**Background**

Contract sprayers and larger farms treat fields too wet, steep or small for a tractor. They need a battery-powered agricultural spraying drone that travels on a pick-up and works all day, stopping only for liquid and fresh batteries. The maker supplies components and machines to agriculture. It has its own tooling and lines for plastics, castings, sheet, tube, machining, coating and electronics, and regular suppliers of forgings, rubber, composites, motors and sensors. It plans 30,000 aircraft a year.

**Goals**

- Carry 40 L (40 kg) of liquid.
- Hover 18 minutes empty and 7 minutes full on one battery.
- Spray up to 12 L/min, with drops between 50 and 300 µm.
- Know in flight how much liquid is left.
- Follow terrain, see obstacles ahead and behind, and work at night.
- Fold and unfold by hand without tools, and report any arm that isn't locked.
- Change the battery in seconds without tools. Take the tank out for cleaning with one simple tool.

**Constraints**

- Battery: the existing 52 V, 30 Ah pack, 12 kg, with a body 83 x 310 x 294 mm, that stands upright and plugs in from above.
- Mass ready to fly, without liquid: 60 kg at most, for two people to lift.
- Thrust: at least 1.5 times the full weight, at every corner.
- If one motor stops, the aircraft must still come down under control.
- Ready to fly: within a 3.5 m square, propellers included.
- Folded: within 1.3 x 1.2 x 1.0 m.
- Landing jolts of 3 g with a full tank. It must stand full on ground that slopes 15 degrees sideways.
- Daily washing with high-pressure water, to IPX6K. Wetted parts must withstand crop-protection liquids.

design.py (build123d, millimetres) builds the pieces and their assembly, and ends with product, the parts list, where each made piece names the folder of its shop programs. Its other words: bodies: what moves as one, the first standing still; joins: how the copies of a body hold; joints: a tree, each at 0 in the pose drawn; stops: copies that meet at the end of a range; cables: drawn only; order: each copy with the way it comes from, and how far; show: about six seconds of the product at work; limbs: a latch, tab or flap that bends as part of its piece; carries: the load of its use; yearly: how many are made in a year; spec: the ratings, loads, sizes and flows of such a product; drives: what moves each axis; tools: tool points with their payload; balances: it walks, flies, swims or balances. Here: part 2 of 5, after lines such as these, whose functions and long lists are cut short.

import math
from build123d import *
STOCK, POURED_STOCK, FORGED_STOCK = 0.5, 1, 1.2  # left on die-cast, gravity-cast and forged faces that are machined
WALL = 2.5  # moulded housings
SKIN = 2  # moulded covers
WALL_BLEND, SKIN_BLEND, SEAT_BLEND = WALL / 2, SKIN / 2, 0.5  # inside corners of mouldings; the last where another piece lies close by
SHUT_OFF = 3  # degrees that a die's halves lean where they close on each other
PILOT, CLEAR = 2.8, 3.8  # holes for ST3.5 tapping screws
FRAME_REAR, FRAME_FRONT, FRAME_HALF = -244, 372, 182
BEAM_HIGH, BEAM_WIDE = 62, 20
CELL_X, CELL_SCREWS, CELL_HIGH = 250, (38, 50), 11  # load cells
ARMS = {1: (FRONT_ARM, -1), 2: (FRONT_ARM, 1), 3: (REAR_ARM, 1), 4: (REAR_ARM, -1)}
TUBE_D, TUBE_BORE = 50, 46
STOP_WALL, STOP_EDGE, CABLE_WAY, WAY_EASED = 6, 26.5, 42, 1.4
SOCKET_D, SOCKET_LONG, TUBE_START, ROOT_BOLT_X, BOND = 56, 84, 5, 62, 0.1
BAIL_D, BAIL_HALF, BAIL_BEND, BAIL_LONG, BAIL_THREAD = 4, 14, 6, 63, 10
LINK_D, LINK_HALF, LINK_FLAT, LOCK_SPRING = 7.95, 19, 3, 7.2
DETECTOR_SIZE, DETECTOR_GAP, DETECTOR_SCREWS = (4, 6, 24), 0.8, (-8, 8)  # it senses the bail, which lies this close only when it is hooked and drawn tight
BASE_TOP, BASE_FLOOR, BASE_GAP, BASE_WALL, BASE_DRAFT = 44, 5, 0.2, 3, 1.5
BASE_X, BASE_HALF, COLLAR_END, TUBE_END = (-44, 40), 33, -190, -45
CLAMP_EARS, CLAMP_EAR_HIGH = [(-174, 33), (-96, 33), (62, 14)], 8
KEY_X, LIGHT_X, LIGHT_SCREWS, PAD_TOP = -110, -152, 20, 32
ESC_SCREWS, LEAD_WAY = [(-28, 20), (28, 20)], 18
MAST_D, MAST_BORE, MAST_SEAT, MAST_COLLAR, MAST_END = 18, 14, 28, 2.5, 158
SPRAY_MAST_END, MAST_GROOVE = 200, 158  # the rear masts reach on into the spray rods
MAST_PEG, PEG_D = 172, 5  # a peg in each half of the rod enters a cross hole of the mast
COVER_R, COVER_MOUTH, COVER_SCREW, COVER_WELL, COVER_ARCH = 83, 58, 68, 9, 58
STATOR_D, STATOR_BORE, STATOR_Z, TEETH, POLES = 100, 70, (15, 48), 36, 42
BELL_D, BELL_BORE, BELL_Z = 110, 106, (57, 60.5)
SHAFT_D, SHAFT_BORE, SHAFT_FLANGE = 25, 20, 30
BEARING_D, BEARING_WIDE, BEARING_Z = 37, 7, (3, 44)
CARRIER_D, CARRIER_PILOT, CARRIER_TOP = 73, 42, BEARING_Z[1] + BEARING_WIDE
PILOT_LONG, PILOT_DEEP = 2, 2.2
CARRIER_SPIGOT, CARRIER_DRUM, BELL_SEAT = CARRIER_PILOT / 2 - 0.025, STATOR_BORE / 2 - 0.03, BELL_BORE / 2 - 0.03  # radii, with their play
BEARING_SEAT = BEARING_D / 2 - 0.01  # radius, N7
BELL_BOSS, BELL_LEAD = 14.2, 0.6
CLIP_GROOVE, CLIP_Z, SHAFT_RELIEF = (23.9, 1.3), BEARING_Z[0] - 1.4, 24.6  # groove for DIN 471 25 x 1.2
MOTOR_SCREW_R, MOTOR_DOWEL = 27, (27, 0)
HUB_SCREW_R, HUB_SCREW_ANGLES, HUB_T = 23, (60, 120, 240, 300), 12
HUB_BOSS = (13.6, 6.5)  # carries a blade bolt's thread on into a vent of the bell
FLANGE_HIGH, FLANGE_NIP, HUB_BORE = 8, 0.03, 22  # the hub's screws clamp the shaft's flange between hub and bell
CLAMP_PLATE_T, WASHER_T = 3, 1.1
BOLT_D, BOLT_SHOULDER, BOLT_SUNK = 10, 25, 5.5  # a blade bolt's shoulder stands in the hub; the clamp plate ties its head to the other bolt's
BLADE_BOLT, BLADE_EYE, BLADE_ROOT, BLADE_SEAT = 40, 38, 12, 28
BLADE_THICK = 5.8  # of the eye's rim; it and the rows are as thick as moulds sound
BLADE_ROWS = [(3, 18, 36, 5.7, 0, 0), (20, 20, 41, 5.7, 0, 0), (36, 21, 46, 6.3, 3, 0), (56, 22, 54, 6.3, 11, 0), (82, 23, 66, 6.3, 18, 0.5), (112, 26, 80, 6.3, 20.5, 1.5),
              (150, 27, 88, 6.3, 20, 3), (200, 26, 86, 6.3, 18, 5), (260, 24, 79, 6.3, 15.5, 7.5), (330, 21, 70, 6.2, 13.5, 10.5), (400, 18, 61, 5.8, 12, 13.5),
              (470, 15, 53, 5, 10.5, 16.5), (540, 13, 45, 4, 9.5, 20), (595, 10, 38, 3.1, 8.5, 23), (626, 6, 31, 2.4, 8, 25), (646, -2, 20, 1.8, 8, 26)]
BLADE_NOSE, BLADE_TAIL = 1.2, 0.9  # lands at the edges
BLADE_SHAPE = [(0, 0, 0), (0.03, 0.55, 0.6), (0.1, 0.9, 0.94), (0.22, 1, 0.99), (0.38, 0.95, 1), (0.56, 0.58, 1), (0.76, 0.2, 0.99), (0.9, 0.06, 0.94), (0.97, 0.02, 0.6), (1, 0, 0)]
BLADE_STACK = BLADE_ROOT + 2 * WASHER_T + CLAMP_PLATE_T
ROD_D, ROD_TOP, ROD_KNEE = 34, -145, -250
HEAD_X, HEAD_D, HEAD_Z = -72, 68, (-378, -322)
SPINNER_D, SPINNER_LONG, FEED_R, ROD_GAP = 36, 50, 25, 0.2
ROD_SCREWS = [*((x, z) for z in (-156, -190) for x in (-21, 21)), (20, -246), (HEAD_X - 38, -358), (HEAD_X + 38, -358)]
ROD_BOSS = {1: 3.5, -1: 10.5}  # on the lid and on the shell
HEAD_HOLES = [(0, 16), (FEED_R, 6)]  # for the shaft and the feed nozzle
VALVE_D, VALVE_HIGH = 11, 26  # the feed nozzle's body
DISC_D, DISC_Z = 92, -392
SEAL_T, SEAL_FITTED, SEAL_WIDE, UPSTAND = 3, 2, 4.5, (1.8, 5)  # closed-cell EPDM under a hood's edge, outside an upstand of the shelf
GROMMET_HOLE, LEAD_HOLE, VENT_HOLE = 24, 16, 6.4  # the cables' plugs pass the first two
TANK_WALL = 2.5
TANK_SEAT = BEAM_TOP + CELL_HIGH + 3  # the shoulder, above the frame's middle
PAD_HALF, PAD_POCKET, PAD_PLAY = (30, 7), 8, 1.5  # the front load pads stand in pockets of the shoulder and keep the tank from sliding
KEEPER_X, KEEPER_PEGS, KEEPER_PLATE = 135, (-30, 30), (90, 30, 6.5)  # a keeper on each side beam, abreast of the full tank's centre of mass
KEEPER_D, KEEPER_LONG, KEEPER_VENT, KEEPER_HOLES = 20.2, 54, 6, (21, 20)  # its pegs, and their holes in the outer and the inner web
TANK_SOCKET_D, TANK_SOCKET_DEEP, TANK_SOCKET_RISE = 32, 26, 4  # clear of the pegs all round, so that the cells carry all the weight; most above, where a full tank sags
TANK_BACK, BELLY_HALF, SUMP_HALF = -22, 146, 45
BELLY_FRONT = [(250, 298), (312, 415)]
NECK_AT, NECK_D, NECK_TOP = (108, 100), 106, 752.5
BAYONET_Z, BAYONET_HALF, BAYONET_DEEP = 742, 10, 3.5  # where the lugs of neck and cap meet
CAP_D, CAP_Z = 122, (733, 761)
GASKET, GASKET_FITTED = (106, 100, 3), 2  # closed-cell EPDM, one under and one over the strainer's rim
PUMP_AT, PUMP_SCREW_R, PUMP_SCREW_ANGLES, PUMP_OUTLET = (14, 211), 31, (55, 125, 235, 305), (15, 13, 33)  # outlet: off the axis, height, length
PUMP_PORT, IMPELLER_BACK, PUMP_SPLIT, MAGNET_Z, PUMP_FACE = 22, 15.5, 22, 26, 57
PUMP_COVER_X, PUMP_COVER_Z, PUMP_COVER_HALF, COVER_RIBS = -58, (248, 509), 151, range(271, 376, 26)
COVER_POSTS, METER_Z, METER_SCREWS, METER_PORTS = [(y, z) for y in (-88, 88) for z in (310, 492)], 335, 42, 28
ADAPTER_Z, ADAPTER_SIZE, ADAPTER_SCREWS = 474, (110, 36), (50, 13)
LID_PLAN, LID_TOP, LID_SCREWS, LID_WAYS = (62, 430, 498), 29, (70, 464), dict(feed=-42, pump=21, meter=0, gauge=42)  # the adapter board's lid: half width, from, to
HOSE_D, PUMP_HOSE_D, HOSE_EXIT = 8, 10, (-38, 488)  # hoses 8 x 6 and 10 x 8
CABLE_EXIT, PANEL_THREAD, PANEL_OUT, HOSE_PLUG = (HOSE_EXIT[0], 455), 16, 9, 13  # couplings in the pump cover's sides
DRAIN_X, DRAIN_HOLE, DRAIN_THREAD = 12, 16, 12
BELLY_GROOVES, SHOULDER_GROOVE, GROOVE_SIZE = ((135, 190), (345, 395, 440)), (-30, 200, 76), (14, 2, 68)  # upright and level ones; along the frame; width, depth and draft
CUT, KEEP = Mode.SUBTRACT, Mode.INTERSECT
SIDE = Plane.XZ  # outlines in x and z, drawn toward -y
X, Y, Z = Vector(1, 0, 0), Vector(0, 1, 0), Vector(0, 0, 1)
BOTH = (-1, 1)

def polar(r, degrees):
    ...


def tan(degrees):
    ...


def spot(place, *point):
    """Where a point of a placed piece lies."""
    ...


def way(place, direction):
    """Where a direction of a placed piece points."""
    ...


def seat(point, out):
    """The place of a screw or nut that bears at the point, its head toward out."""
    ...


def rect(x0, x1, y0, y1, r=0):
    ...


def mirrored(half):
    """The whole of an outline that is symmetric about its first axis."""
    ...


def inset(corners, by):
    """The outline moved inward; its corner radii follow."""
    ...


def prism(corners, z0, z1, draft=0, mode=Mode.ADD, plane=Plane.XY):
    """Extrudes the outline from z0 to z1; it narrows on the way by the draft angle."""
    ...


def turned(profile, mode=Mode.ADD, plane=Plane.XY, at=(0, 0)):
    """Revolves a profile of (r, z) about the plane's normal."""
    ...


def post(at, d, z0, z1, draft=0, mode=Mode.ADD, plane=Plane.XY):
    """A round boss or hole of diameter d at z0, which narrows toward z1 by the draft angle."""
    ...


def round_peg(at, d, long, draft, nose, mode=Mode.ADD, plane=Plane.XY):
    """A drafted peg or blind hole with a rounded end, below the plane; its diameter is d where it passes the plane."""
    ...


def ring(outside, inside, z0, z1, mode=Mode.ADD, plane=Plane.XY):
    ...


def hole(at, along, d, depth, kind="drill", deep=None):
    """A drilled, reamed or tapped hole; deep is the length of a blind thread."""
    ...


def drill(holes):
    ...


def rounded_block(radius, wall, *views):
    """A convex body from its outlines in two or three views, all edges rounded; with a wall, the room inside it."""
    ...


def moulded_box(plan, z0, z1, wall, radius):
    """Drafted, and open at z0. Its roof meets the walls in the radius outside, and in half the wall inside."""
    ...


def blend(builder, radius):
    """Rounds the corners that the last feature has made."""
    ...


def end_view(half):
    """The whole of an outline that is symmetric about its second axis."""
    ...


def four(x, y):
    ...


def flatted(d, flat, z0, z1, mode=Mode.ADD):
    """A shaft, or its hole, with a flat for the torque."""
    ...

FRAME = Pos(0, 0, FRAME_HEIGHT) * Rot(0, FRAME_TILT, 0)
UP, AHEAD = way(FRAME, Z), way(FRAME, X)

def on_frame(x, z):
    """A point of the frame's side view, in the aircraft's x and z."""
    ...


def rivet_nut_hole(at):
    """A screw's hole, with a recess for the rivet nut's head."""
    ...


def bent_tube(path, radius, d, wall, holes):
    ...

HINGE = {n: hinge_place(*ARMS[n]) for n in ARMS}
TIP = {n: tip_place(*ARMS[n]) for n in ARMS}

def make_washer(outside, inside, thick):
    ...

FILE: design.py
BAIL_PATH = [(BAIL_LONG, 0, -BAIL_HALF), (0, 0, -BAIL_HALF), (0, 0, BAIL_HALF), (BAIL_LONG, 0, BAIL_HALF)]


def make_lock_bail():
    return bent_tube(BAIL_PATH, BAIL_BEND, BAIL_D, 0, [])


def make_lock_spring():
    """Eight nested pairs of DIN 2093 A 8, 8 high when free, 295 N as fitted; they give 0.3 more as the lever passes over centre. One solid"""
    h, cone = LOCK_SPRING / 8, LOCK_SPRING / 8 - 0.8
    with BuildPart() as spring:
        turned([(4, 0), *(p for k in (1, 3, 5, 7) for p in ((4, k * h - cone), (2.4, k * h), (4, k * h + cone))), (4, 8 * h), (2.1, 8 * h - cone),
                *(p for k in (6, 4, 2) for p in ((2.1, k * h + cone), (3.7, k * h), (2.1, k * h - cone))), (2.1, cone)])
    return spring.part


def make_arm_detector():
    """z points back from the stop wall; it senses toward -y."""
    high, wide, long = DETECTOR_SIZE
    with BuildPart() as sensor:
        prism(centred((long, wide), 1), 0, high)
        for x in DETECTOR_SCREWS:
            post((x, 0), 3.2, 0, high, mode=CUT)
    return sensor.part


def make_arm_tube(n):
    """Carbon tube, cut and drilled: the outer holes set the rotor's cant."""
    reach, tip = ARMS[n][0]["reach"], HINGE[n].inverse() * TIP[n]
    with BuildPart() as tube:
        ring(TUBE_D, TUBE_BORE, TUBE_START, reach + TUBE_END, plane=Plane.YZ)
        post((ROOT_BOLT_X, 0), 5.2, -30, 30, mode=CUT)
        post((KEY_X, 0), 5.2, -30, 30, mode=CUT, plane=Plane(tip))
        post((LIGHT_X, 0), 6, -30, 0, mode=CUT, plane=Plane(tip))
    return tube.part


# ---------------------------------------------------------------- motor base, covers and mast
MOTOR_SCREWS = [polar(MOTOR_SCREW_R, 45 + 90 * k) for k in range(4)]
HUB_SCREWS = [polar(HUB_SCREW_R, a) for a in HUB_SCREW_ANGLES]
ESC_FACE = Pos(0, BASE_HALF, BASE_GAP) * Rot(BASE_DRAFT, 0, 0) * Location(Plane((0, 0, 0), -X, Y))  # the base's side wall


def base_casting():
    """Half of the clamp on the arm tube, with the seat of one motor. The other half is the same piece, turned over."""
    plan, r, floor = rect(*BASE_X, -BASE_HALF, BASE_HALF, 7), TUBE_D / 2 + BASE_WALL, BASE_TOP - BASE_FLOOR
    with BuildPart() as base:
        turned([(0, COLLAR_END - 1.5), (r + 2, COLLAR_END), (r + 2, COLLAR_END + 7), (r, COLLAR_END + 10), (r, BASE_X[0] + 2), (0, BASE_X[0] + 2)], plane=Plane.YZ)
        split(bisect_by=Plane.XY.offset(BASE_GAP))
        prism(plan, BASE_GAP, BASE_TOP + STOCK, BASE_DRAFT)
        for x, y in CLAMP_EARS:
            prism(rect(x - 6.5, x + 6.5, -y - 6.5, y + 6.5, 5), BASE_GAP, CLAMP_EAR_HIGH, 2)
        for x in (KEY_X, -COVER_SCREW):
            post((x, 0), 13, 24, PAD_TOP, 3)
        prism(rect(LIGHT_X - 26, LIGHT_X + 26, -6, 6, 5), 24, PAD_TOP, 3)
        prism(rect(BASE_X[1] - 2, COVER_SCREW - 4, -2.2, 2.2), BASE_GAP, PAD_TOP - 4, BASE_DRAFT)
        post((COVER_SCREW, 0), 15, BASE_GAP, PAD_TOP, 3)
        post((COVER_SCREW, 0), 10, BASE_GAP, PAD_TOP - 6.5, 3, CUT)
        prism(inset(plan, BASE_WALL), BASE_GAP, floor, 2, CUT)
        post((0, 0), MAST_D + 9, floor + 1, MAST_SEAT, 3)
        post((0, 0), MAST_D - 0.8, BASE_TOP + 1, MAST_SEAT - 1, 2.5, CUT)
        turned([(0, COLLAR_END - 3), (TUBE_D / 2, COLLAR_END - 3), (TUBE_D / 2, TUBE_END), (CABLE_WAY / 2, TUBE_END + 0.6), (CABLE_WAY / 2, -36), (0, -36)], CUT, Plane.YZ)
        for s in BOTH:
            post((0, 0), LEAD_WAY, s * 26, s * 36, mode=CUT, plane=SIDE)  # way for a controller's lead
    return base.part


BASE_HOLES = [*(hole((x, y, CLAMP_EAR_HIGH), -Z, 5.5, CLAMP_EAR_HIGH + 1) for x, y in CLAMP_EARS),
              *(hole((x, -y, BASE_GAP), Z, 5, CLAMP_EAR_HIGH + 1.5, "tap") for x, y in CLAMP_EARS),
              *(hole((x, 0, PAD_TOP), -Z, d, 10, "tap") for x, d in ((KEY_X, 5), (-COVER_SCREW, 4), (COVER_SCREW, 4), (LIGHT_X - LIGHT_SCREWS, 3), (LIGHT_X + LIGHT_SCREWS, 3))),
              hole((LIGHT_X, 0, PAD_TOP), -Z, 6, 9),
              *(hole(spot(ESC_FACE, *p), way(ESC_FACE, -Z), 3, 6, "tap") for p in ESC_SCREWS)]


def make_motor_base():
    with BuildPart() as base:
        add(base_casting())
        split(bisect_by=Plane.XY.offset(BASE_TOP), keep=Keep.BOTTOM)
        turned([(0, BASE_TOP), (CARRIER_PILOT / 2 + 0.4, BASE_TOP), (CARRIER_PILOT / 2, BASE_TOP - 0.4), (CARRIER_PILOT / 2, BASE_TOP - PILOT_DEEP), (MAST_D / 2, BASE_TOP - PILOT_DEEP), (MAST_D / 2, 20), (0, 20)], CUT)
        for at in MOTOR_SCREWS:
            post(at, 4.5, 30, BASE_TOP, mode=CUT)
        post(MOTOR_DOWEL, 3.2, 30, BASE_TOP, mode=CUT)
        drill(BASE_HOLES)
    return base.part


def cover_profile(turn, end, wall):
    """The outside of a motor cover, or with a wall its inside."""
    r = COVER_R - wall
    slope = (COVER_R - 2 - COVER_MOUTH - 3) / (end - turn)
    knee = turn - wall * 0.35
    return [(0, 0), (r, 0), (r - 2, knee, 14 - wall), (r - 2 - slope * (end - wall - knee), end - wall, 4 - wall), (0, end - wall)]


COVER_VENTS = [a + b for a in (90, 270) for b in (-30, -18, -6, 6, 18, 30)]


def cover_vent(angle):
    return [polar(r, angle + a) for r, a in ((65, -2), (75, -2), (75, 2), (65, 2))]


def make_motor_cover(turn, end):
    floor = PAD_TOP + SKIN
    with BuildPart() as cover:
        turned(cover_profile(turn, end, 0), plane=Plane.XY.rotated((0, 0, 30)))
        with BuildPart(mode=CUT) as room:
            turned(cover_profile(turn, end, SKIN), plane=Plane.XY.rotated((0, 0, 30)))
            for s in BOTH:
                post((s * COVER_SCREW, 0), COVER_WELL + 2 * SKIN, PAD_TOP, end, -1, CUT)
                blend(room, SKIN_BLEND)
        for s in BOTH:
            turned([(0, floor), (COVER_WELL / 2, floor, SEAT_BLEND), (COVER_WELL / 2 + (end - floor) * tan(1), end), (0, end)], CUT, at=(s * COVER_SCREW, 0))
            post((s * COVER_SCREW, 0), 4.8, PAD_TOP, floor, mode=CUT)
        post((0, 0), 2 * COVER_MOUTH - 3, end - 4, end, mode=CUT)
        post((0, 0), COVER_ARCH, -COVER_R - 5, -70, mode=CUT, plane=Plane.YZ)
        for angle in COVER_VENTS:
            prism(cover_vent(angle), turn - 2, end, mode=CUT)
    return cover.part


MAST_R, MAST_NECK, MAST_RELIEF = MAST_D / 2 - 0.1, 16, 17.4
MAST_HOLES = [hole((0, MAST_R, MAST_PEG), -Y, PEG_D + 0.2, MAST_D + 1)]  # the press's fixture also clocks the mast by it


def mast_profile(end):
    r = MAST_D / 2 + 0.03  # pressed into the base
    return [(MAST_R - 0.5, end), (MAST_R, end - 0.5), (MAST_R, BASE_TOP - 1), (r, BASE_TOP - PILOT_DEEP), (r, MAST_SEAT), (12, MAST_SEAT), (12, MAST_SEAT - MAST_COLLAR)]


def make_mast(end):
    """Stands still inside the lower motor's shaft; z points down."""
    with BuildPart() as mast:
        turned([(MAST_BORE / 2, end), *mast_profile(end), (MAST_BORE / 2, MAST_SEAT - MAST_COLLAR)])
        if end == SPRAY_MAST_END:
            ring(20, MAST_NECK, MAST_GROOVE - 1.5, MAST_GROOVE + 1.5, CUT)
            drill(MAST_HOLES)
        ring(19, MAST_RELIEF, MAST_SEAT, MAST_SEAT + 2, CUT)
    return mast.part


# ---------------------------------------------------------------- motor
CARRIER_PARTING, AIR_INLET = 12, (34, 10)  # width and height


def carrier_casting():
    """A bearing tube and the stator's drum, joined by four spokes. Air comes in through the drum's foot, passes between them and leaves through the bell."""
    p, top = CARRIER_PARTING, CARRIER_TOP + STOCK
    with BuildPart() as carrier:
        turned([(18.1, -PILOT_LONG - STOCK), (21.4, -PILOT_LONG - STOCK), (22, p), (21, top), (18.1, top), (17.8, BEARING_Z[1] + STOCK), (17.2, BEARING_Z[1] + STOCK), (16.4, p), (16.6, 9.5), (17.6, 9.5)])
        turned([(33.4, -STOCK), (CARRIER_D / 2 + 0.4, -STOCK), (CARRIER_D / 2 + 0.7, p), (CARRIER_D / 2 + 0.5, STATOR_Z[0] + STOCK), (STATOR_BORE / 2 + 1, STATOR_Z[0] + STOCK),
                (STATOR_BORE / 2 + 0.4, STATOR_Z[1]), (33.2, STATOR_Z[1]), (32.3, p)])
        for k in range(4):
            prism(rect(24, 42, -AIR_INLET[0] / 2, AIR_INLET[0] / 2), -STOCK, AIR_INLET[1], 3, CUT, Plane.XY.rotated((0, 0, 90 * k)))
        for k in range(4):
            spoke = Plane.XY.rotated((0, 0, 45 + 90 * k))
            for end in (-STOCK, p + 2):
                prism(rect(20, 34.5, -4, 4), p, end, 2, plane=spoke)
            prism(rect(20, 34.5, -1.9, 1.9), p, 42, 1.2, plane=spoke)
            post(MOTOR_SCREWS[k], 3, -STOCK, 7, 2, CUT)
        for end in (-STOCK, p + 2):
            prism(rect(20, 34.5, -3.2, 3.2), p, end, 2)  # for the dowel
    return carrier.part


CARRIER_HOLES = [*(hole((*at, 0), Z, 4, 11, "tap", 8) for at in MOTOR_SCREWS), hole((*MOTOR_DOWEL, 0), Z, 3, CARRIER_PARTING + 3)]


def make_stator_carrier():
    seat_r, pilot, drum = BEARING_SEAT, CARRIER_SPIGOT, CARRIER_DRUM
    with BuildPart() as carrier:
        add(carrier_casting())
        turned([(15, BEARING_Z[0] + BEARING_WIDE), (seat_r, BEARING_Z[0] + BEARING_WIDE), (seat_r, 0.4 - PILOT_LONG), (seat_r + 0.4, -PILOT_LONG), (pilot, -PILOT_LONG), (pilot, 0), (CARRIER_D / 2, 0), (CARRIER_D / 2, STATOR_Z[0]),
                (drum, STATOR_Z[0]), (drum, STATOR_Z[1] - 0.5), (drum - 3.5, CARRIER_TOP), (seat_r + 0.4, CARRIER_TOP), (seat_r, CARRIER_TOP - 0.4), (seat_r, BEARING_Z[1]), (15, BEARING_Z[1])], KEEP)
        drill(CARRIER_HOLES)
    return carrier.part


def make_stator():
    z0, z1 = STATOR_Z
    with BuildPart() as stator:
        with BuildSketch(Plane.XY.offset(z0)):
            with PolarLocations(STATOR_D / 2 - 1, TEETH):
                Rectangle(2.6, 7)
            Circle(STATOR_D / 2, mode=KEEP)
            Circle(39)
            Circle(STATOR_BORE / 2, mode=CUT)
        extrude(amount=z1 - z0)
        with BuildPart(mode=Mode.PRIVATE) as coil:
            prism(rect(-3.1, 3.1, z0 - 3.5, z1 + 3.5, 2.5), 38.5, STATOR_D / 2 - 2, plane=Plane.YZ)
        with PolarLocations(0, TEETH):
            add(coil.part)
        turned([(0, z0), (STATOR_BORE / 2 + 0.5, z0), (STATOR_BORE / 2 - 0.5, z0 + 1), (0, z0 + 1)], CUT)
    return stator.part


def make_magnet_ring():
    with BuildPart() as rotor:
        with BuildSketch(Plane.XY.offset(STATOR_Z[0])):
            with PolarLocations(STATOR_D / 2 + 2, POLES):
                Rectangle(3, 6.2)
        extrude(amount=STATOR_Z[1] - STATOR_Z[0])
        turned([(BELL_BORE / 2, 13), (BELL_D / 2, 13), (BELL_D / 2, BELL_Z[0]), (BELL_BORE / 2 + 0.5, BELL_Z[0]), (BELL_BORE / 2, BELL_Z[0] - 0.5)])
    return rotor.part


BELL_SPIGOT = BELL_Z[0] - 4.5
BELL_VENTS = [polar(BLADE_BOLT, 60 * k) for k in range(6)]


def bell_casting():
    under, top = BELL_Z[0], BELL_Z[1] + STOCK
    with BuildPart() as bell:
        turned([(12, top), (11.5, CARRIER_TOP - STOCK), (16.6, CARRIER_TOP - STOCK), (17, under, 1), (49.6, under, 1), (50, BELL_SPIGOT), (BELL_BORE / 2 + 0.4, BELL_SPIGOT), (BELL_BORE / 2 + 0.6, under - STOCK),
                (BELL_D / 2 + 0.6, under - STOCK), (BELL_D / 2 + 0.4, top)])
        for at in HUB_SCREWS:
            post(at, 9.5, under + 1, BELL_SPIGOT + 0.5, 3)
        for k in range(6):
            prism(rect(15, 51, -1.3, 1.3), under + 1, BELL_SPIGOT + 0.5, 3, plane=Plane.XY.rotated((0, 0, 30 + 60 * k)))  # fan ribs
        for at in BELL_VENTS:
            post(at, 15, top, under - 1, 4, CUT)
    return bell.part


BELL_HOLES = [hole((*at, BELL_Z[1]), -Z, 5, 10, "tap") for at in HUB_SCREWS]


def make_motor_bell():
    (under, top), r, spigot = BELL_Z, SHAFT_D / 2, BELL_SEAT
    with BuildPart() as bell:
        add(bell_casting())
        turned([(r, CARRIER_TOP), (BELL_BOSS, CARRIER_TOP), (BELL_BOSS + 1, CARRIER_TOP + 1), (spigot - 1, CARRIER_TOP + 1), (spigot, CARRIER_TOP + 2), (spigot, under), (BELL_D / 2, under), (BELL_D / 2, top - 1),
                (BELL_D / 2 - 1, top), (r + 0.4 * BELL_LEAD, top), (r, top - BELL_LEAD)], KEEP)
        drill(BELL_HOLES)
    return bell.part


SHAFT_TOP = BELL_Z[1] + FLANGE_HIGH
SHAFT_PROFILE = [(SHAFT_D / 2 - 0.4, 0), (SHAFT_D / 2, 0.4), (SHAFT_D / 2, CARRIER_TOP), (SHAFT_D / 2 + 0.025, CARRIER_TOP + 1), (SHAFT_D / 2 + 0.025, BELL_Z[1]), (SHAFT_FLANGE / 2 - 0.025, BELL_Z[1]), (SHAFT_FLANGE / 2 - 0.025, SHAFT_TOP)]


def make_motor_shaft():
    with BuildPart() as shaft:
        turned([(SHAFT_BORE / 2, 0), *SHAFT_PROFILE, (SHAFT_BORE / 2, SHAFT_TOP)])
        ring(28, CLIP_GROOVE[0], CLIP_Z, CLIP_Z + CLIP_GROOVE[1], CUT)
        ring(28, SHAFT_RELIEF, BELL_Z[1] - CLIP_GROOVE[1], BELL_Z[1], CUT)
    return shaft.part


def make_bearing_inner():
    return make_washer(28.8, SHAFT_D, BEARING_WIDE)


def make_bearing_outer():
    r, w = BEARING_D / 2, BEARING_WIDE
    with BuildPart() as outer:
        turned([(14.5, 0.4), (16.6, 0.4), (16.6, 0), (r - 0.3, 0), (r, 0.3), (r, w - 0.3), (r - 0.3, w), (16.6, w), (16.6, w - 0.4), (14.5, w - 0.4)])
    return outer.part


def make_circlip():
    """DIN 471 25 x 1.2"""
    inner = CLIP_GROOVE[0] / 2
    with BuildPart() as clip:
        with BuildSketch():
            with Locations((0, 0.6)):
                Circle(inner + 2.4)
            with Locations((-4.1, -13), (4.1, -13)):
                RectangleRounded(4, 5.4, 1)
            Circle(inner, mode=CUT)
            Rectangle(4.2, 20, align=(Align.CENTER, Align.MAX), mode=CUT)
            with Locations((-4.1, -13.7), (4.1, -13.7)):
                Circle(1, mode=CUT)
        extrude(amount=1.2)
    return clip.part


# ---------------------------------------------------------------- propeller
HUB_OUTLINE = [(BLADE_BOLT + 15, -11, 10), (BLADE_BOLT + 15, 11, 10), (14, 28, 16), (-14, 28, 16), (-BLADE_BOLT - 15, 11, 10), (-BLADE_BOLT - 15, -11, 10), (-14, -28, 16), (14, -28, 16)]
PLATE_OUTLINE = mirrored([(BLADE_BOLT + 14, 14, 13), (12, 14, 6), (0, 22, 12), (-12, 14, 6), (-BLADE_BOLT - 14, 14, 13)])  # the hub's screws pass beside it
PLATE_HOLES = [*(((s * BLADE_BOLT, 0), BOLT_D + 0.05) for s in BOTH), ((0, 0), 21)]


def hub_forging():
    with BuildPart() as hub:
        for end in (-FORGED_STOCK, HUB_T + FORGED_STOCK):
            prism(HUB_OUTLINE, HUB_T / 2, end, 5)
        for s in BOTH:
            post((s * BLADE_BOLT, 0), HUB_BOSS[0] + 2 * FORGED_STOCK, 0, -HUB_BOSS[1], 5)
    return hub.part


def make_propeller_hub():
    r = SHAFT_FLANGE / 2
    with BuildPart() as hub:
        for end in (0, HUB_T):
            prism(HUB_OUTLINE, HUB_T / 2, end, 5)
        turned([(0, 0), (r + 0.5, 0), (r, 0.5), (r, FLANGE_HIGH - FLANGE_NIP), (HUB_BORE / 2, FLANGE_HIGH - FLANGE_NIP), (HUB_BORE / 2, HUB_T), (0, HUB_T)], CUT)
        for at in HUB_SCREWS:
            post(at, 5.5, 0, HUB_T, mode=CUT)
        for s in BOTH:
            post((s * BLADE_BOLT, 0), HUB_BOSS[0], 0, -HUB_BOSS[1])
            post((s * BLADE_BOLT, 0), 8, -HUB_BOSS[1], HUB_T, mode=CUT)  # M8, for ISO 7379 shoulder screws
            turned([(0, HUB_T - BOLT_SUNK), (BOLT_D / 2, HUB_T - BOLT_SUNK), (BOLT_D / 2, HUB_T - 0.3), (BOLT_D / 2 + 0.3, HUB_T), (0, HUB_T)], CUT, at=(s * BLADE_BOLT, 0))
    return hub.part


def make_clamp_plate():
    with BuildPart() as plate:
        prism(PLATE_OUTLINE, 0, CLAMP_PLATE_T)
        for at, d in PLATE_HOLES:
            post(at, d, 0, CLAMP_PLATE_T, mode=CUT)
    return plate.part


def make_blade_washer():
    return make_washer(BLADE_SEAT, BOLT_D + 0.2, WASHER_T)


def make_blade_spring():
    """Three DIN 2093 C 20 in series, 3.45 high when free: they press with 230 N, and with 160 to 250 N over the stack's tolerances. One solid"""
    h, t = (BOLT_SHOULDER - BOLT_SUNK - BLADE_STACK) / 3, 0.5
    with BuildPart() as spring:
        turned([(10, 0), (10, t), (5.5, h), (10, 2 * h - t), (10, 2 * h + t), (5.1, 3 * h), (5.1, 3 * h - t), (9.6, 2 * h), (5.1, h + t), (5.1, h - t)])
    return spring.part


def blade_point(row, along, above, hand):
    """A point of a blade section: along runs from 0 at the leading edge to 1 at the trailing edge."""
    x, lead, chord, _, pitch, rise = row
    (c, s), y = polar(1, pitch), lead - along * chord
    return Vector(x, hand * y * c, rise + y * s + above)


def blade_section(row, hand):
    """An aerofoil; near the bolt it turns into a full, even section."""
    foil = min(max((row[0] - 20) / 80, 0), 1)

    def skin(up):
        points = []
        for t, outer, neck in BLADE_SHAPE:
            land = (BLADE_NOSE + (BLADE_TAIL - BLADE_NOSE) * t) / 2
            swell = foil * outer + (1 - foil) * neck
            points.append(blade_point(row, t, up * (land + (row[3] / 2 - land) * swell * (1 + 0.8 * up * foil)), hand))
        return points

    top, bottom = skin(1), skin(-1)
    steps = list(range(len(top)))
    return Face(Wire([Edge.make_spline(top, parameters=steps), Edge.make_line(top[-1], bottom[-1]), Edge.make_spline(bottom[::-1], parameters=steps), Edge.make_line(bottom[0], top[0])]))


def make_blade(hand):
    """hand 1 turns anticlockwise, seen from above. The neck runs on into the eye without a step. At full thrust it pulls 3 kN, with 28 MPa
    in the neck; it holds its pitch to 2950 rpm, against 2100."""
    r, h, t, seat_r = BLADE_EYE / 2, BLADE_ROOT / 2, BLADE_THICK / 2, BLADE_SEAT / 2
    with BuildPart() as blade:
        loft([blade_section(row, hand) for row in BLADE_ROWS])
        turned(mirrored([(0, h), (seat_r - 0.2, h), (seat_r, t, 0.5), (r - 2.5, t), (r, 1.8)]), plane=Plane.XY.rotated((0, 0, 180)))
        post((0, 0), BOLT_D + 0.2, -h, h, mode=CUT)
        for s in BOTH:
            turned([(9.6, s * h), (9.8, s * 1.9, 0.5), (12, s * 1.9, 0.5), (12.2, s * h)], CUT)  # cored from both sides
    return blade.part

# ---------------------------------------------------------------- spray rod and atomizer
ROD_PATH = [(0, 0, ROD_TOP), (0, 0, ROD_KNEE), (HEAD_X + 12, 0, HEAD_Z[1] - 22)]
SPINNER_Z = HEAD_Z[0] + 3  # the atomizer motor's face


def rod_body(wall):
    r, (z0, z1) = HEAD_D / 2 - wall, HEAD_Z
    with BuildPart() as body:
        add(bent_tube(ROD_PATH, 40, ROD_D - 2 * wall, 0, []))
        turned([(0, z0 + (1.5 * wall if wall else -1)), (r, z0 + wall * 1.5 + 0.8, 4 - wall), (r, z1 - 3 - wall, 9 - wall), (0, z1 - wall)], at=(HEAD_X, 0))
        blend(body, SKIN_BLEND + wall)
    return body.part


def rib(at, inside, outside, z, thick=2):
    """A ring inside a shell, thinner toward its axis."""
    turned([(inside, z - thick / 2 + 0.35), (outside, z - thick / 2 - 0.1), (outside, z + thick / 2 + 0.1), (inside, z + thick / 2 - 0.35)], at=at)


def make_rod_half(side):
    """The halves close on the mast's groove and on the atomizer motor; side -1 takes the screws' threads."""
    face = Plane((0, 0, 0), X, Y * side)
    with BuildPart() as half:
        add(rod_body(0))
        for x, z in ROD_SCREWS:
            post((x, -side * z), 10, 0, ROD_BOSS[side], 2, plane=face)
        add(rod_body(SKIN), mode=CUT)
        for r, z, thick in ((MAST_R, ROD_TOP - 3, SKIN), (MAST_NECK / 2, -MAST_GROOVE, 2.8), (MAST_R, 3 - SPRAY_MAST_END, SKIN)):
            rib((0, 0), r, ROD_D / 2 - 1, z, thick)
            blend(half, SKIN_BLEND)
        post((0, side * MAST_PEG), PEG_D, MAST_BORE / 2, ROD_D / 2 - 1, -1, plane=face)
        blend(half, SKIN_BLEND)
        for z in (SPINNER_Z + 9, SPINNER_Z + 27):
            rib((HEAD_X, 0), SPINNER_D / 2 - (z < SPINNER_Z + 10), HEAD_D / 2 - 1, z)
            blend(half, SKIN_BLEND)
        for d, z in ((VALVE_D + 1, 14), (HOSE_D + 2, 30)):
            post((HEAD_X + FEED_R, 0), d, SPINNER_Z + 4, SPINNER_Z + z, mode=CUT)
        for x, d in HEAD_HOLES:
            post((HEAD_X + x, 0), d, HEAD_Z[0] - 2, SPINNER_Z + 3, mode=CUT)
        for x, z in ROD_SCREWS:
            post((x, -side * z), CLEAR if side > 0 else PILOT - 0.1, 0, ROD_BOSS[side], -0.6, CUT, face)
        split(bisect_by=face.offset(ROD_GAP))
    return half.part


def make_spinner_motor():
    with BuildPart() as motor:
        turned([(2.6, 1), (SPINNER_D / 2, 1), (SPINNER_D / 2, 8), (SPINNER_D / 2 - 1, 8), (SPINNER_D / 2 - 1, 10), (SPINNER_D / 2, 10), (SPINNER_D / 2, SPINNER_LONG - 6, 3), (0, SPINNER_LONG - 6), (0, 20.1), (2.6, 20.1)])
    return motor.part


SPINNER_END = DISC_Z + 3 - SPINNER_Z


def make_spinner_shaft():
    with BuildPart() as shaft:
        post((0, 0), 5, 20, SPINNER_END + 8)
        flatted(5, 2, SPINNER_END, SPINNER_END + 8)
        post((0, 0), 3, SPINNER_END, SPINNER_END + 7, mode=CUT)
    return shaft.part


def make_spray_disc():
    """The lower disc: liquid falls into its trough and leaves between the vanes.
    It keeps its 16000 rpm up to 1.4 L/min (drops of 65 um), and is run at 3800 rpm for the full 6 L/min (270 um)."""
    r = DISC_D / 2
    with BuildPart() as disc:
        turned([(1.7, 0), (r, 0), (r, SKIN), (5.2, SKIN, 1), (5, 10), (1.7, 10)])
        flatted(5.05, 2.03, 3, 10, CUT)
        with BuildSketch(Plane.XY.offset(SKIN)):
            with PolarLocations(r - 9, 18):
                Rectangle(16, 1.4)
        extrude(amount=2)
        with BuildSketch(Plane.XY.offset(SKIN + 2)):
            with PolarLocations(r - 16.1, 6):
                Rectangle(1.8, 1.4)  # these centre the upper disc
        extrude(amount=1)
    return disc.part


def make_disc_ring():
    r = DISC_D / 2
    with BuildPart() as disc:
        turned([(r - 15.1, 0), (r - 3, 0), (r - 3, SKIN), (r - 12.8, SKIN, 1), (r - 13, 6), (r - 14.9, 6)])
    return disc.part


def make_feed_nozzle():
    """Its check valve keeps the tank from siphoning out when the pump stands; the valve's inside is left out"""
    r = VALVE_D / 2
    with BuildPart() as nozzle:
        turned([(2, -5), (3, -5), (4, -2), (4, 0), (3, 0), (3, 3.9), (r, 3.9), (r, 17), (3, 17), (3, 22), (3.4, 22), (2.8, VALVE_HIGH), (2, VALVE_HIGH)])
    return nozzle.part


# ---------------------------------------------------------------- pump; z points away from the sump
def outlet_bore(mode):
    post(PUMP_OUTLET[:2], 5.8, PUMP_OUTLET[2], 5, 0.6, mode, Plane.YZ)


def make_pump_housing():
    off, height, long = PUMP_OUTLET
    with BuildPart() as housing:
        turned([(0, -SKIN), (PUMP_PORT / 2 - 0.4, -SKIN), (PUMP_PORT / 2 - 0.1, 0), (17, 0), (17.1, 5), (25.3, 5, 2), (25.5, height), (25.3, PUMP_SPLIT), (0, PUMP_SPLIT)])
        for angle in PUMP_SCREW_ANGLES:
            prism(rect(23, PUMP_SCREW_R + 3.6, -3.4, 3.4, 3), height, PUMP_SPLIT, 1, plane=Plane.XY.rotated((0, 0, angle)))
            post(polar(PUMP_SCREW_R, angle), PILOT + 0.1, PUMP_SPLIT, height, 0.6, CUT)
        turned([(0, 10), (4.2, 10), (4.2, long - 6), (4.8, long - 5.5), (4, long), (0, long)], plane=Plane.YZ, at=(off, height))  # hose barb
        with BuildPart(mode=CUT):
            turned([(0, -SKIN), (9.1, -SKIN), (9, 0), (9.1, WALL), (14.5, WALL), (14.6, 7.5), (21.3, 7.5), (21.5, PUMP_SPLIT - 3), (23, PUMP_SPLIT - 3), (23, PUMP_SPLIT - 0.6), (23.4, PUMP_SPLIT), (0, PUMP_SPLIT)])
            post((0, 0), 8, 0, THRUST_Z, 1, CUT)  # carries the spindle's end
            prism(rect(-16, 16, -1, 1), 0, 6, 1, CUT)
        post((0, 0), SPINDLE_D + 0.1, SPINDLE_Z[0] - 0.3, THRUST_Z, mode=CUT)
        outlet_bore(CUT)
    return housing.part


def make_pump_cup():
    """Shuts the wet side off; the magnets drive through its wall."""
    z = PUMP_SPLIT
    with BuildPart() as cup:
        turned([(19.4, z - 4), (21, z - 4), (21.4, z - 3), (21.4, z), (25.3, z), (25.3, z + WALL), (12.6, z + WALL, 0.6), (12.3, 43.5, 1), (4.2, 43.5), (4, 48), (0, 48), (0, 46), (1.98, 46), (1.98, 41), (4, 41), (4.2, 41.7), (10.7, 41.7),
                (11, z, 0.6), (19.2, z)])
    return cup.part


STEM_END, STAKE_STOCK = 40.7, 0.4
SPINDLE_D, SPINDLE_FLAT, SPINDLE_Z, BUSH_D = 4, 1.5, (6, 46), 6
THRUST_D, THRUST_T, THRUST_Z, PUMP_FLOAT = 9, 1.5, 8, 0.3  # suction draws the carbon bush's flange onto a ceramic ring
IMPELLER_HUB = THRUST_Z + 2 * THRUST_T + PUMP_FLOAT
VANE_R, IMPELLER_R = 20, 20.4  # to the vanes' tips, and to the back plate's rim
IMPELLER_HOLES = [hole((0, 0, STEM_END + STAKE_STOCK), -Z, BUSH_D, 34)]


def make_impeller(drilled=True, staked=True):
    """The stem's end is heat-staked over the magnet."""
    end = STEM_END + (0 if staked else STAKE_STOCK)
    with BuildPart() as impeller:
        turned([(2.4, IMPELLER_BACK), (2.5, IMPELLER_HUB), (4.9, IMPELLER_HUB), (5, IMPELLER_BACK), (IMPELLER_R, IMPELLER_BACK), (IMPELLER_R, 17.3), (6, 17.3), (5.8, MAGNET_Z),
                (4.98, MAGNET_Z), (4.98, 29), (4.85, end), (2.7, end)])
        for k in range(6):
            prism(rect(7.5, VANE_R, -0.8, 0.8), IMPELLER_BACK, 8.3, 1, plane=Plane.XY.rotated((0, 0, 60 * k)))
        prism(rect(4.2, 7, -5, 5), MAGNET_Z, 42, -0.6, CUT)  # flat for the magnet
        if staked:
            ring(11.6, 5, MAGNET_Z + 14, end)
        if drilled:
            drill(IMPELLER_HOLES)
    return impeller.part


def make_impeller_bush():
    r, bore = BUSH_D / 2 + 0.025, SPINDLE_D / 2 + 0.03
    with BuildPart() as bush:
        turned([(bore, IMPELLER_HUB - THRUST_T), (THRUST_D / 2, IMPELLER_HUB - THRUST_T), (THRUST_D / 2, IMPELLER_HUB), (r, IMPELLER_HUB), (r, STEM_END - 0.6), (r - 0.3, STEM_END), (bore, STEM_END)])
    return bush.part


def make_pump_spindle():
    step_at = THRUST_Z + THRUST_T
    with BuildPart() as spindle:
        post((0, 0), SPINDLE_D, step_at, SPINDLE_Z[1])
        flatted(SPINDLE_D, SPINDLE_FLAT, SPINDLE_Z[0], step_at)
        ends = spindle.edges().group_by(Axis.Z)
        chamfer(ends[0] + ends[-1], 0.3)
    return spindle.part


def make_thrust_ring():
    with BuildPart() as washer:
        post((0, 0), THRUST_D, THRUST_Z, THRUST_Z + THRUST_T)
        flatted(SPINDLE_D + 0.1, SPINDLE_FLAT + 0.05, THRUST_Z, THRUST_Z + THRUST_T, CUT)
    return washer.part


def make_inner_magnet():
    with BuildPart() as magnet:
        post((0, 0), 20, MAGNET_Z, MAGNET_Z + 14)
        flatted(10, 4.2, MAGNET_Z, MAGNET_Z + 14, CUT)
    return magnet.part


def make_magnet_carrier():
    with BuildPart() as carrier:
        turned([(17.75, MAGNET_Z), (19.7, MAGNET_Z), (19.3, 52, WALL + WALL_BLEND), (4.6, 52, WALL_BLEND), (4.5, 56), (0, 56), (0, 49.6), (16.5, 49.6, WALL_BLEND), (16.7, 40), (17.55, 40)])
        flatted(5.1, 2.05, 49, 56, CUT)
    return carrier.part


def make_pump_bracket():
    z = PUMP_SPLIT + WALL
    with BuildPart() as bracket:
        turned([(21, z), (25.3, z), (25.3, z + 3), (23.5, z + 3), (23, PUMP_FACE, 2), (6, PUMP_FACE), (6, PUMP_FACE - WALL), (20.5, PUMP_FACE - WALL, 0.6)])
        for angle in PUMP_SCREW_ANGLES:
            prism(rect(22, PUMP_SCREW_R + 4.5, -4.5, 4.5, 4), z, z + 3, plane=Plane.XY.rotated((0, 0, angle)))
            post(polar(PUMP_SCREW_R, angle), 7.5, z, PUMP_SPLIT)
            post(polar(PUMP_SCREW_R, angle), CLEAR, PUMP_SPLIT, z + 3, mode=CUT)
        for s in BOTH:
            post((s * 12.5, 0), 3.4, PUMP_FACE - WALL, PUMP_FACE, mode=CUT)
    return bracket.part


def make_pump_motor():
    with BuildPart() as motor:
        turned([(2.6, 0), (21, 0, 1), (21, 38, 3), (0, 38), (0, 20.1), (2.6, 20.1)])
        for z in range(8, 32, 5):
            ring(44, 39, z, z + 2, CUT)
        for s in BOTH:
            post((s * 12.5, 0), 3, 0, 7, mode=CUT)
    return motor.part


def make_pump_shaft():
    with BuildPart() as shaft:
        post((0, 0), 5, -1, 20)
        flatted(5, 2, -7.4, -1)
    return shaft.part


# ---------------------------------------------------------------- tank
TANK_ROOF, TANK_DOME_R, SHOULDER_HALF = 712, 42, 200
BELLY_FLOOR = [(TANK_BACK, 245), BELLY_FRONT[0]]
BEHIND_TANK = Plane((TANK_BACK, 0, 0), -Y, -X)  # y is the height above the floor
FRONT_SLOPE = Vector(BELLY_FRONT[1][0] - BELLY_FRONT[0][0], 0, BELLY_FRONT[1][1] - BELLY_FRONT[0][1]).normalized()
GAUGE = seat(Vector(BELLY_FRONT[0][0], -100, BELLY_FRONT[0][1]) + FRONT_SLOPE * 82, Y.cross(FRONT_SLOPE))
SUMP = [(-5, 320), (-5, 184), (24, 182), (176, 238), (216, 320)]
SUMP_FLOOR = Vector(SUMP[2][0] - SUMP[1][0], 0, SUMP[2][1] - SUMP[1][1])
DRAIN = seat(Vector(SUMP[1][0], 0, SUMP[1][1]) + SUMP_FLOOR * ((DRAIN_X - SUMP[1][0]) / SUMP_FLOOR.X), Y.cross(SUMP_FLOOR))


def neck_lugs():
    """The two that face the mould's halves have a stop and a detent for the cap."""
    z, h, r = BAYONET_Z, BAYONET_HALF + 0.1, NECK_D / 2
    plain, catch = [(-h - 2.5, z), (h + 2.5, z)], [(-h - 2.5, z - 4), (-h, z - 4), (-h, z), (h, z), (h + 0.4, z - 0.5), (h + 2.5, z)]
    with BuildPart() as lugs:
        for k in range(4):
            prism([*(catch if k % 2 else plain), (h + 2.5, z + 2.5), (-h - 2.5, z + 2.5)], r - 3, r + 6, plane=Plane(Pos(*NECK_AT) * Rot(0, 0, 90 * k) * Plane.YZ.location))
        post(NECK_AT, NECK_D + 2 * BAYONET_DEEP, z - 9, z + 9, mode=KEEP)
    return lugs.part


def tank_shoulder(wall):
    """The dome above the frame; its underside lies on the load cells."""
    side = [on_frame(-96, -20), on_frame(312, -20), (316, 608), (186, TANK_ROOF, 260), (36, TANK_ROOF, 320), (-68, 682)]
    end = end_view([(SHOULDER_HALF, -20), (SHOULDER_HALF, 96), (156, 215)])
    with BuildPart() as shoulder:
        add(rounded_block(TANK_DOME_R, wall, (side, SIDE), (end, Plane(FRAME * Plane.YZ.location))))
        split(bisect_by=Plane(FRAME).offset(TANK_SEAT + wall))
        fillet(shoulder.faces().sort_by(Axis((0, 0, 0), UP))[0].edges(), 14 - wall)
    return shoulder.part


def pad_pocket(side, wall):
    """Open to the side, so that the mould draws."""
    x, y = (v + PAD_PLAY for v in PAD_HALF)
    plan = rect(CELL_X - x, CELL_X + x, side * (FRAME_HALF - BEAM_WIDE / 2 - y), side * 230)
    return rounded_block(3, -wall, (plan, Plane(FRAME), 0, TANK_SEAT + PAD_POCKET - 3))


def keeper_plane(side, out):
    """Square to a keeper's pegs, so far from the aircraft's middle; z points outward, y up from the frame."""
    return Plane(spot(FRAME, KEEPER_X, side * out, 0), -AHEAD * side, Y * side)


def tank_grooves(side, wall):
    """Stiffen the flat sides: a grid in the belly, and a crease along the shoulder."""
    ((x0, x1), levels), (start, end, z), h, deep, draft = BELLY_GROOVES, SHOULDER_GROOVE, GROOVE_SIZE[0] / 2, *GROOVE_SIZE[1:]
    belly, shoulder = SIDE.offset(-side * (BELLY_HALF - wall)), Plane(FRAME * SIDE.location).offset(-side * (SHOULDER_HALF - wall))
    wider = wall * tan(45 - draft / 2)
    with BuildPart() as grooves:
        prism(inset(rect(x0 - h, x1 + h, levels[0] - h, levels[-1] + h, 10), -wider), 0, side * deep, draft, plane=belly)
        for low, high in zip(levels, levels[1:]):
            prism(inset(rect(x0 + h, x1 - h, low + h, high - h, 4), wider), 0, side * deep, -draft, CUT, belly)
        prism(inset(rect(start, end, z - h, z + h, 6), -wider), 0, side * deep, draft, plane=shoulder)
    return grooves.part


def tank_body(wall):
    """The tank's outside, or with its wall the room inside: shoulder, belly, sump and filler neck."""
    belly = [(TANK_BACK, 640), *BELLY_FLOOR, BELLY_FRONT[1], (312, 470), (268, 590)]
    belly_end = end_view([(BELLY_HALF, 660), (BELLY_HALF, 312), (92, 230)])
    floor = Plane((BELLY_FLOOR[0][0], 0, BELLY_FLOOR[0][1]), z_dir=(BELLY_FLOOR[0][1] - BELLY_FLOOR[1][1], 0, BELLY_FLOOR[1][0] - BELLY_FLOOR[0][0]))
    with BuildPart() as tank:
        add(tank_shoulder(wall))
        add(rounded_block(12, wall, (belly, SIDE), (belly_end, Plane.YZ)))
        add(rounded_block(6, wall, (SUMP, SIDE), (rect(-SUMP_HALF, SUMP_HALF, 150, 340), Plane.YZ)))
        post(NECK_AT, NECK_D - 2 * wall, 660, NECK_TOP + wall)
        fillet(tank.edges(Select.NEW), 5 + wall)
        for plane in (Plane(FRAME).offset(TANK_SEAT + wall), floor.offset(wall)):
            face = min((f for f in tank.faces() if f.inner_wires()), key=lambda f: abs(plane.to_local_coords(f.center()).Z))
            fillet(face.inner_wires()[0].edges(), 3 + wall)
        for s in BOTH:
            add(pad_pocket(s, wall), mode=CUT)
            fillet(tank.edges(Select.NEW), 4.8 - wall)
            add(tank_grooves(s, wall), mode=CUT)
            for x in KEEPER_PEGS:  # blind sockets, along the mould's pull
                round_peg((x, TANK_SOCKET_RISE), TANK_SOCKET_D + 2 * wall, TANK_SOCKET_DEEP, 2, 6 + wall, CUT, keeper_plane(s, BELLY_HALF - wall))
                blend(tank, 2 * TANK_WALL - wall)
        if not wall:
            add(neck_lugs())
    return tank.part


TANK_HOLES = [*(hole((PUMP_AT[0], s * SUMP_HALF, PUMP_AT[1]), -Y * s, PUMP_PORT, 5) for s in BOTH), hole(GAUGE.position, way(GAUGE, -Z), 16, 5),
              hole(DRAIN.position, way(DRAIN, -Z), DRAIN_HOLE, 5)]


def make_tank():
    with BuildPart() as tank:
        add(tank_body(0))
        add(tank_body(TANK_WALL), mode=CUT)
        post(NECK_AT, NECK_D - 2 * TANK_WALL + 0.5, BAYONET_Z - 3, BAYONET_Z + 5, mode=CUT)  # the wall draws into the lugs
        drill(TANK_HOLES)
    return tank.part


def make_tank_keeper():
    """z points out from the side beam. Two hollow pegs bear in both webs and reach into the tank's sockets; the screw only keeps them in."""
    plan, rim = centred(KEEPER_PLATE[:2], 14), KEEPER_PLATE[2]
    with BuildPart() as keeper:
        prism(plan, rim, 0, 1)
        fillet(keeper.edges().group_by(Axis.Z)[0], WALL)
        with BuildPart(mode=CUT) as room:
            prism(inset(plan, WALL), rim, WALL, 1)
            fillet(room.edges().group_by(Axis.Z)[0], WALL_BLEND)
        for x in KEEPER_PEGS:
            round_peg((x, 0), KEEPER_D, KEEPER_LONG, 1, WALL + WALL_BLEND)
            blend(keeper, SEAT_BLEND)
            round_peg((x, 0), KEEPER_D - 2 * WALL, KEEPER_LONG, 1, WALL_BLEND, CUT, Plane.XY.offset(WALL))
            blend(keeper, WALL_BLEND)
            post((x, 0), KEEPER_VENT, WALL - KEEPER_LONG, -KEEPER_LONG, SHUT_OFF, CUT)  # the core pin seats in the cavity, and vents it
        rivet_nut_hole((0, 0))
    return keeper.part


STRAINER_Z = NECK_TOP + GASKET_FITTED
CAP_ROOF = STRAINER_Z + SKIN + GASKET_FITTED
CAP_RAMP = 2.5  # more than the gaskets give


def cap_window(k):
    """The mould reaches a lug through the roof, outside the gasket"""
    low, high, r, neck = BAYONET_Z - CAP_RAMP - 0.3, CAP_Z[1] + 1, CAP_D / 2, NECK_D / 2
    with BuildPart() as window:
        turned([(neck + 0.4, low), (r - 3.6, low), (r - 3.2, high), (neck - 0.6, high)], plane=Plane.XY.rotated((0, 0, 45)))
        prism(rect(45, 65, -BAYONET_HALF - 0.3, BAYONET_HALF + 0.3), low, high, -3, KEEP, Plane.XY.rotated((0, 0, 90 * k)))
    return window.part


def make_tank_cap():
    """A fluted grip; an eighth of a turn draws its four ramped lugs under those of the neck."""
    (z0, z1), r, z, h = CAP_Z, CAP_D / 2, BAYONET_Z, BAYONET_HALF
    with BuildPart() as cap:
        turned([(4, z1), (r - 1.5, z1, 3), (r - 1, z0), (r - 3.5, z0), (r - 4, CAP_ROOF), (4, CAP_ROOF)], plane=Plane.XY.rotated((0, 0, 45)))
        ring(GASKET[1], GASKET[1] - 3, CAP_ROOF - 1.3, CAP_ROOF)  # holds the gasket
        for k in range(4):
            post(polar(7.5, 90 * k), 2.5, CAP_ROOF, z1, mode=CUT)  # air comes in past the vent valve
        for k in range(12):
            prism(rect(r - 3, r + 0.5, -5, 5, 1), z0, z1 - 4, 1, plane=Plane.XY.rotated((0, 0, 30 * k)))
        for k in range(4):
            add(cap_window(k), mode=CUT)
            prism([(-h, z - 4), (h, z - 4), (h, z), (0, z), (-h, z - CAP_RAMP)], NECK_D / 2 + 0.5, r - 3, plane=Plane.YZ.rotated((0, 0, 90 * k)))
    return cap.part


def make_cap_gasket():
    return make_washer(*GASKET)


def make_strainer():
    """Its basket clears the neck below the calibrated bore, where the wall stays as thick as the parison."""
    r = NECK_D / 2
    with BuildPart() as basket:
        turned([(r, 0), (r, SKIN), (r - 5, SKIN), (r - 5.2, -3.4), (r - 8.8, -9.4), (r - 11.5, -58, 2), (0, -58), (0, -60), (r - 9.6, -60, 4), (r - 6.8, -10), (r - 3.3, -4), (GASKET[1] / 2 - 0.1, 0)])
        with BuildSketch(Plane.XY.offset(-60)):
            with PolarLocations(28, 30):
                Rectangle(16, 1.5)
            with PolarLocations(12, 12):
                Rectangle(9, 1.5)
        extrude(amount=SKIN, mode=CUT)
    return basket.part


def make_vent_valve():
    """The umbrella lies inside: it lets air in and keeps the liquid from slopping out."""
    z0, z1 = CAP_ROOF, CAP_Z[1]
    with BuildPart() as valve:
        turned([(0, z0 - 3), (10, z0 - 1), (11, z0), (4, z0), (4, z1), (4.6, z1), (3, z1 + 3), (0, z1 + 3)])
    return valve.part


ADAPTER_POSTS = [(x, ADAPTER_Z + y) for x, y in four(*ADAPTER_SCREWS)]
METER_POSTS = [(s * METER_SCREWS, METER_Z) for s in BOTH]
CARRIER_POST, COVER_POST = 11, TANK_BACK - PUMP_COVER_X - SKIN
LID_OUTLINE, LID_FOOT, LID_POSTS = rect(-LID_PLAN[0], *LID_PLAN, 7), WALL + SEAL_FITTED, [(s * LID_SCREWS[0], LID_SCREWS[1]) for s in BOTH]
LID_EAR, LID_BOSS, LID_WAY_Z = CARRIER_POST - 1, 13, 16.5


def lid_way(x):
    return seat((x, LID_PLAN[1] + (LID_WAY_Z - LID_FOOT) * tan(1), LID_WAY_Z), (0, -1, tan(1)))


LID_GROMMETS = [lid_way(x) for x in sorted({s * x for x in LID_WAYS.values() for s in BOTH})]
LID_HOLES = [hole(p.position, way(p, -Z), LEAD_HOLE, WALL + 1) for p in LID_GROMMETS]


def make_meter_carrier():
    """Welded to the tank's back; its bosses take the flow meter, the adapter board and the pump cover."""
    plan = rect(-98, 98, 298, LID_PLAN[2] + 5, 8)
    with BuildPart() as carrier:
        prism(plan, 0, 6, 1)
        prism(inset(plan, SKIN), 6, WALL, 1, CUT)
        for at, top, d in [*((p, CARRIER_POST, 2.3) for p in ADAPTER_POSTS), *((p, CARRIER_POST, PILOT) for p in METER_POSTS), *((p, COVER_POST, PILOT) for p in COVER_POSTS),
                           *((p, LID_EAR, PILOT) for p in LID_POSTS)]:
            post(at, d + 4, top, 1, -1)
            post(at, d + 0.1, top, top - 9, 0.6, CUT)
        for at in COVER_POSTS:
            post(at, 4, 0, COVER_POST - 11, 1, CUT)
    return carrier.part


def make_adapter_lid(drilled=True):
    """Shuts the adapter board in; its cables leave downward."""
    with BuildPart() as lid:
        add(moulded_box(LID_OUTLINE, LID_FOOT, LID_TOP, WALL, WALL + WALL_BLEND))
        for at in LID_POSTS:
            prism(centred((LID_BOSS, LID_BOSS), 5), LID_FOOT, LID_EAR + WALL, 1, plane=Plane((*at, 0)))
        for s in BOTH:
            prism(rect(s * (LID_PLAN[0] - WALL / 2), s * LID_SCREWS[0], LID_SCREWS[1] - 1.4, LID_SCREWS[1] + 1.4), LID_FOOT, LID_EAR + WALL, 1)
        for at in LID_POSTS:
            post(at, 9, LID_FOOT, LID_EAR, 1, CUT)
            post(at, CLEAR + 0.4, LID_EAR, LID_EAR + WALL, mode=CUT)
        if drilled:
            drill(LID_HOLES)
    return lid.part


LID_SEAL = [(x, y - LID_SCREWS[1], r) for x, y, r in inset(LID_OUTLINE, -1)]


def make_seal(plan):
    with BuildPart() as seal:
        prism(plan, 0, SEAL_T)
        prism(inset(plan, SEAL_WIDE), 0, SEAL_T, mode=CUT)
    return seal.part


PUMP_COVER_SIDE = [(PUMP_COVER_X - 1, PUMP_COVER_Z[0]), (78, PUMP_COVER_Z[0] + 7, 8), (93, 290, 10), (32, PUMP_COVER_Z[1] - 12, 6), (22, PUMP_COVER_Z[1] - 4, 4), (PUMP_COVER_X - 1, PUMP_COVER_Z[1])]
PUMP_COVER_WALL = Vector(140 - PUMP_COVER_X, 3.5)  # a side, from its back corner


def cover_port(at, side):
    return seat((at[0], side * (PUMP_COVER_HALF + (at[0] - PUMP_COVER_X) * PUMP_COVER_WALL.Y / PUMP_COVER_WALL.X), at[1]), (-PUMP_COVER_WALL.Y, side * PUMP_COVER_WALL.X, 0))


PUMP_COVER_HOLES = [hole(p.position, way(p, -Z), LEAD_HOLE + 0.2, 5) for p in (cover_port(at, s) for at in (HOSE_EXIT, CABLE_EXIT) for s in BOTH)]


def pump_cover_plan(wall):
    return inset(mirrored([(PUMP_COVER_X, PUMP_COVER_HALF, 10), (PUMP_COVER_X + PUMP_COVER_WALL.X, PUMP_COVER_HALF + PUMP_COVER_WALL.Y)]), wall)


def make_pump_cover(drilled=True):
    with BuildPart() as cover:
        prism(pump_cover_plan(0), 240, 520)
        for z in COVER_RIBS:
            with BuildPart():  # a rib round back and sides
                prism(pump_cover_plan(-1.2), z - 4, z + 4)
                prism([(PUMP_COVER_X - 2, z - 1.5), (140, z - 3.5), (140, z + 3.5), (PUMP_COVER_X - 2, z + 1.5)], -200, 200, mode=KEEP, plane=SIDE)
        prism(pump_cover_plan(SKIN), 240, 520, mode=CUT)
        prism(PUMP_COVER_SIDE, -200, 200, mode=KEEP, plane=SIDE)
        for at in COVER_POSTS:
            post(at, CLEAR + 0.6, COVER_POST - 1, COVER_POST + 5, mode=CUT, plane=BEHIND_TANK)
        if drilled:
            drill(PUMP_COVER_HOLES)
    return cover.part


METER_AXIS = 22  # its bores, from the tank's back


def make_flow_meter():
    with BuildPart() as meter:
        prism(rect(-34, 34, -20, 20, 4), 8, 31)
        prism(rect(-METER_SCREWS - 6, METER_SCREWS + 6, -6, 6, 4), CARRIER_POST, CARRIER_POST + WALL)
        for s in BOTH:
            post((s * METER_SCREWS, 0), CLEAR + 0.4, 0, 20, mode=CUT)
            for hose, end in ((PUMP_HOSE_D, 32), (HOSE_D, -32)):
                post((s * METER_PORTS, METER_AXIS), hose - 1.5, 0, end, plane=SIDE)
            post((s * METER_PORTS, METER_AXIS), 4.8, -32, 32, mode=CUT, plane=SIDE)
    return meter.part


def make_level_gauge():
    with BuildPart() as gauge:
        turned([(0, -40), (6, -40, 2), (6, -8), (8.4, -3.2), (8, -2.8), (8, 0), (14, 0), (14, 22, 4), (0, 22)])
    return gauge.part


def make_drain_boss():
    with BuildPart() as boss:
        turned([(DRAIN_THREAD / 2, -SKIN), (DRAIN_HOLE / 2 - 0.4, -SKIN), (DRAIN_HOLE / 2 - 0.1, 0), (10.5, 0), (10.5, 6), (DRAIN_THREAD / 2, 6)])
    return boss.part


def make_drain_plug():
    with BuildPart() as plug:
        turned([*shank(DRAIN_THREAD, 8), (10.5, 0), (10.5, 2.5), (0, 2.5)])
        prism(centred((20, 4), 1.5), 2.5, 9)  # wing
    return plug.part


PLUG_KEY = rect(3.5, 5.5, -1, 1)


def make_panel_socket(bore, inside):
    """A hose coupling's body or a cable socket; z = 0 is the outside of its wall. Valve, latch and contacts are left out"""
    r = PANEL_THREAD / 2
    with BuildPart() as socket:
        turned([(bore / 2, -inside), (3, -inside), (3.3, -10), (r - 0.6, -10), (r, -9.4), (r, 0), (10, 0), (10, PANEL_OUT - 1), (9, PANEL_OUT), (5.6, PANEL_OUT), (5, PANEL_OUT - 0.6), (5, 0), (bore / 2, 0)])
        if not bore:
            prism(PLUG_KEY, 0, PANEL_OUT - 2)
    return socket.part


def make_hose_plug():
    with BuildPart() as plug:
        turned([(2.4, -8), (4.4, -8), (4.97, -7.4), (4.97, 0), (8, 0), (8, 4), (3.3, 4), (3, HOSE_PLUG), (2.4, HOSE_PLUG)])
    return plug.part


def make_spray_plug():
    """Angled: its cable leaves along x."""
    with BuildPart() as plug:
        turned([(0, -8), (4.4, -8), (4.97, -7.4), (4.97, 0), (7.5, 0), (7.5, 6), (6, 6), (6, 18, 2), (0, 18)])
        post((0, 12), 9, 0, 22, 3, plane=Plane.YZ)
        prism(inset(PLUG_KEY, -0.03), -8, 0, mode=CUT)
    return plug.part


# ---------------------------------------------------------------- nose and tail
NOSE_AT, TAIL_AT = FRAME * Pos(FRAME_FRONT, 0, 0), FRAME * Pos(FRAME_REAR, 0, 0) * Rot(0, 0, 180)
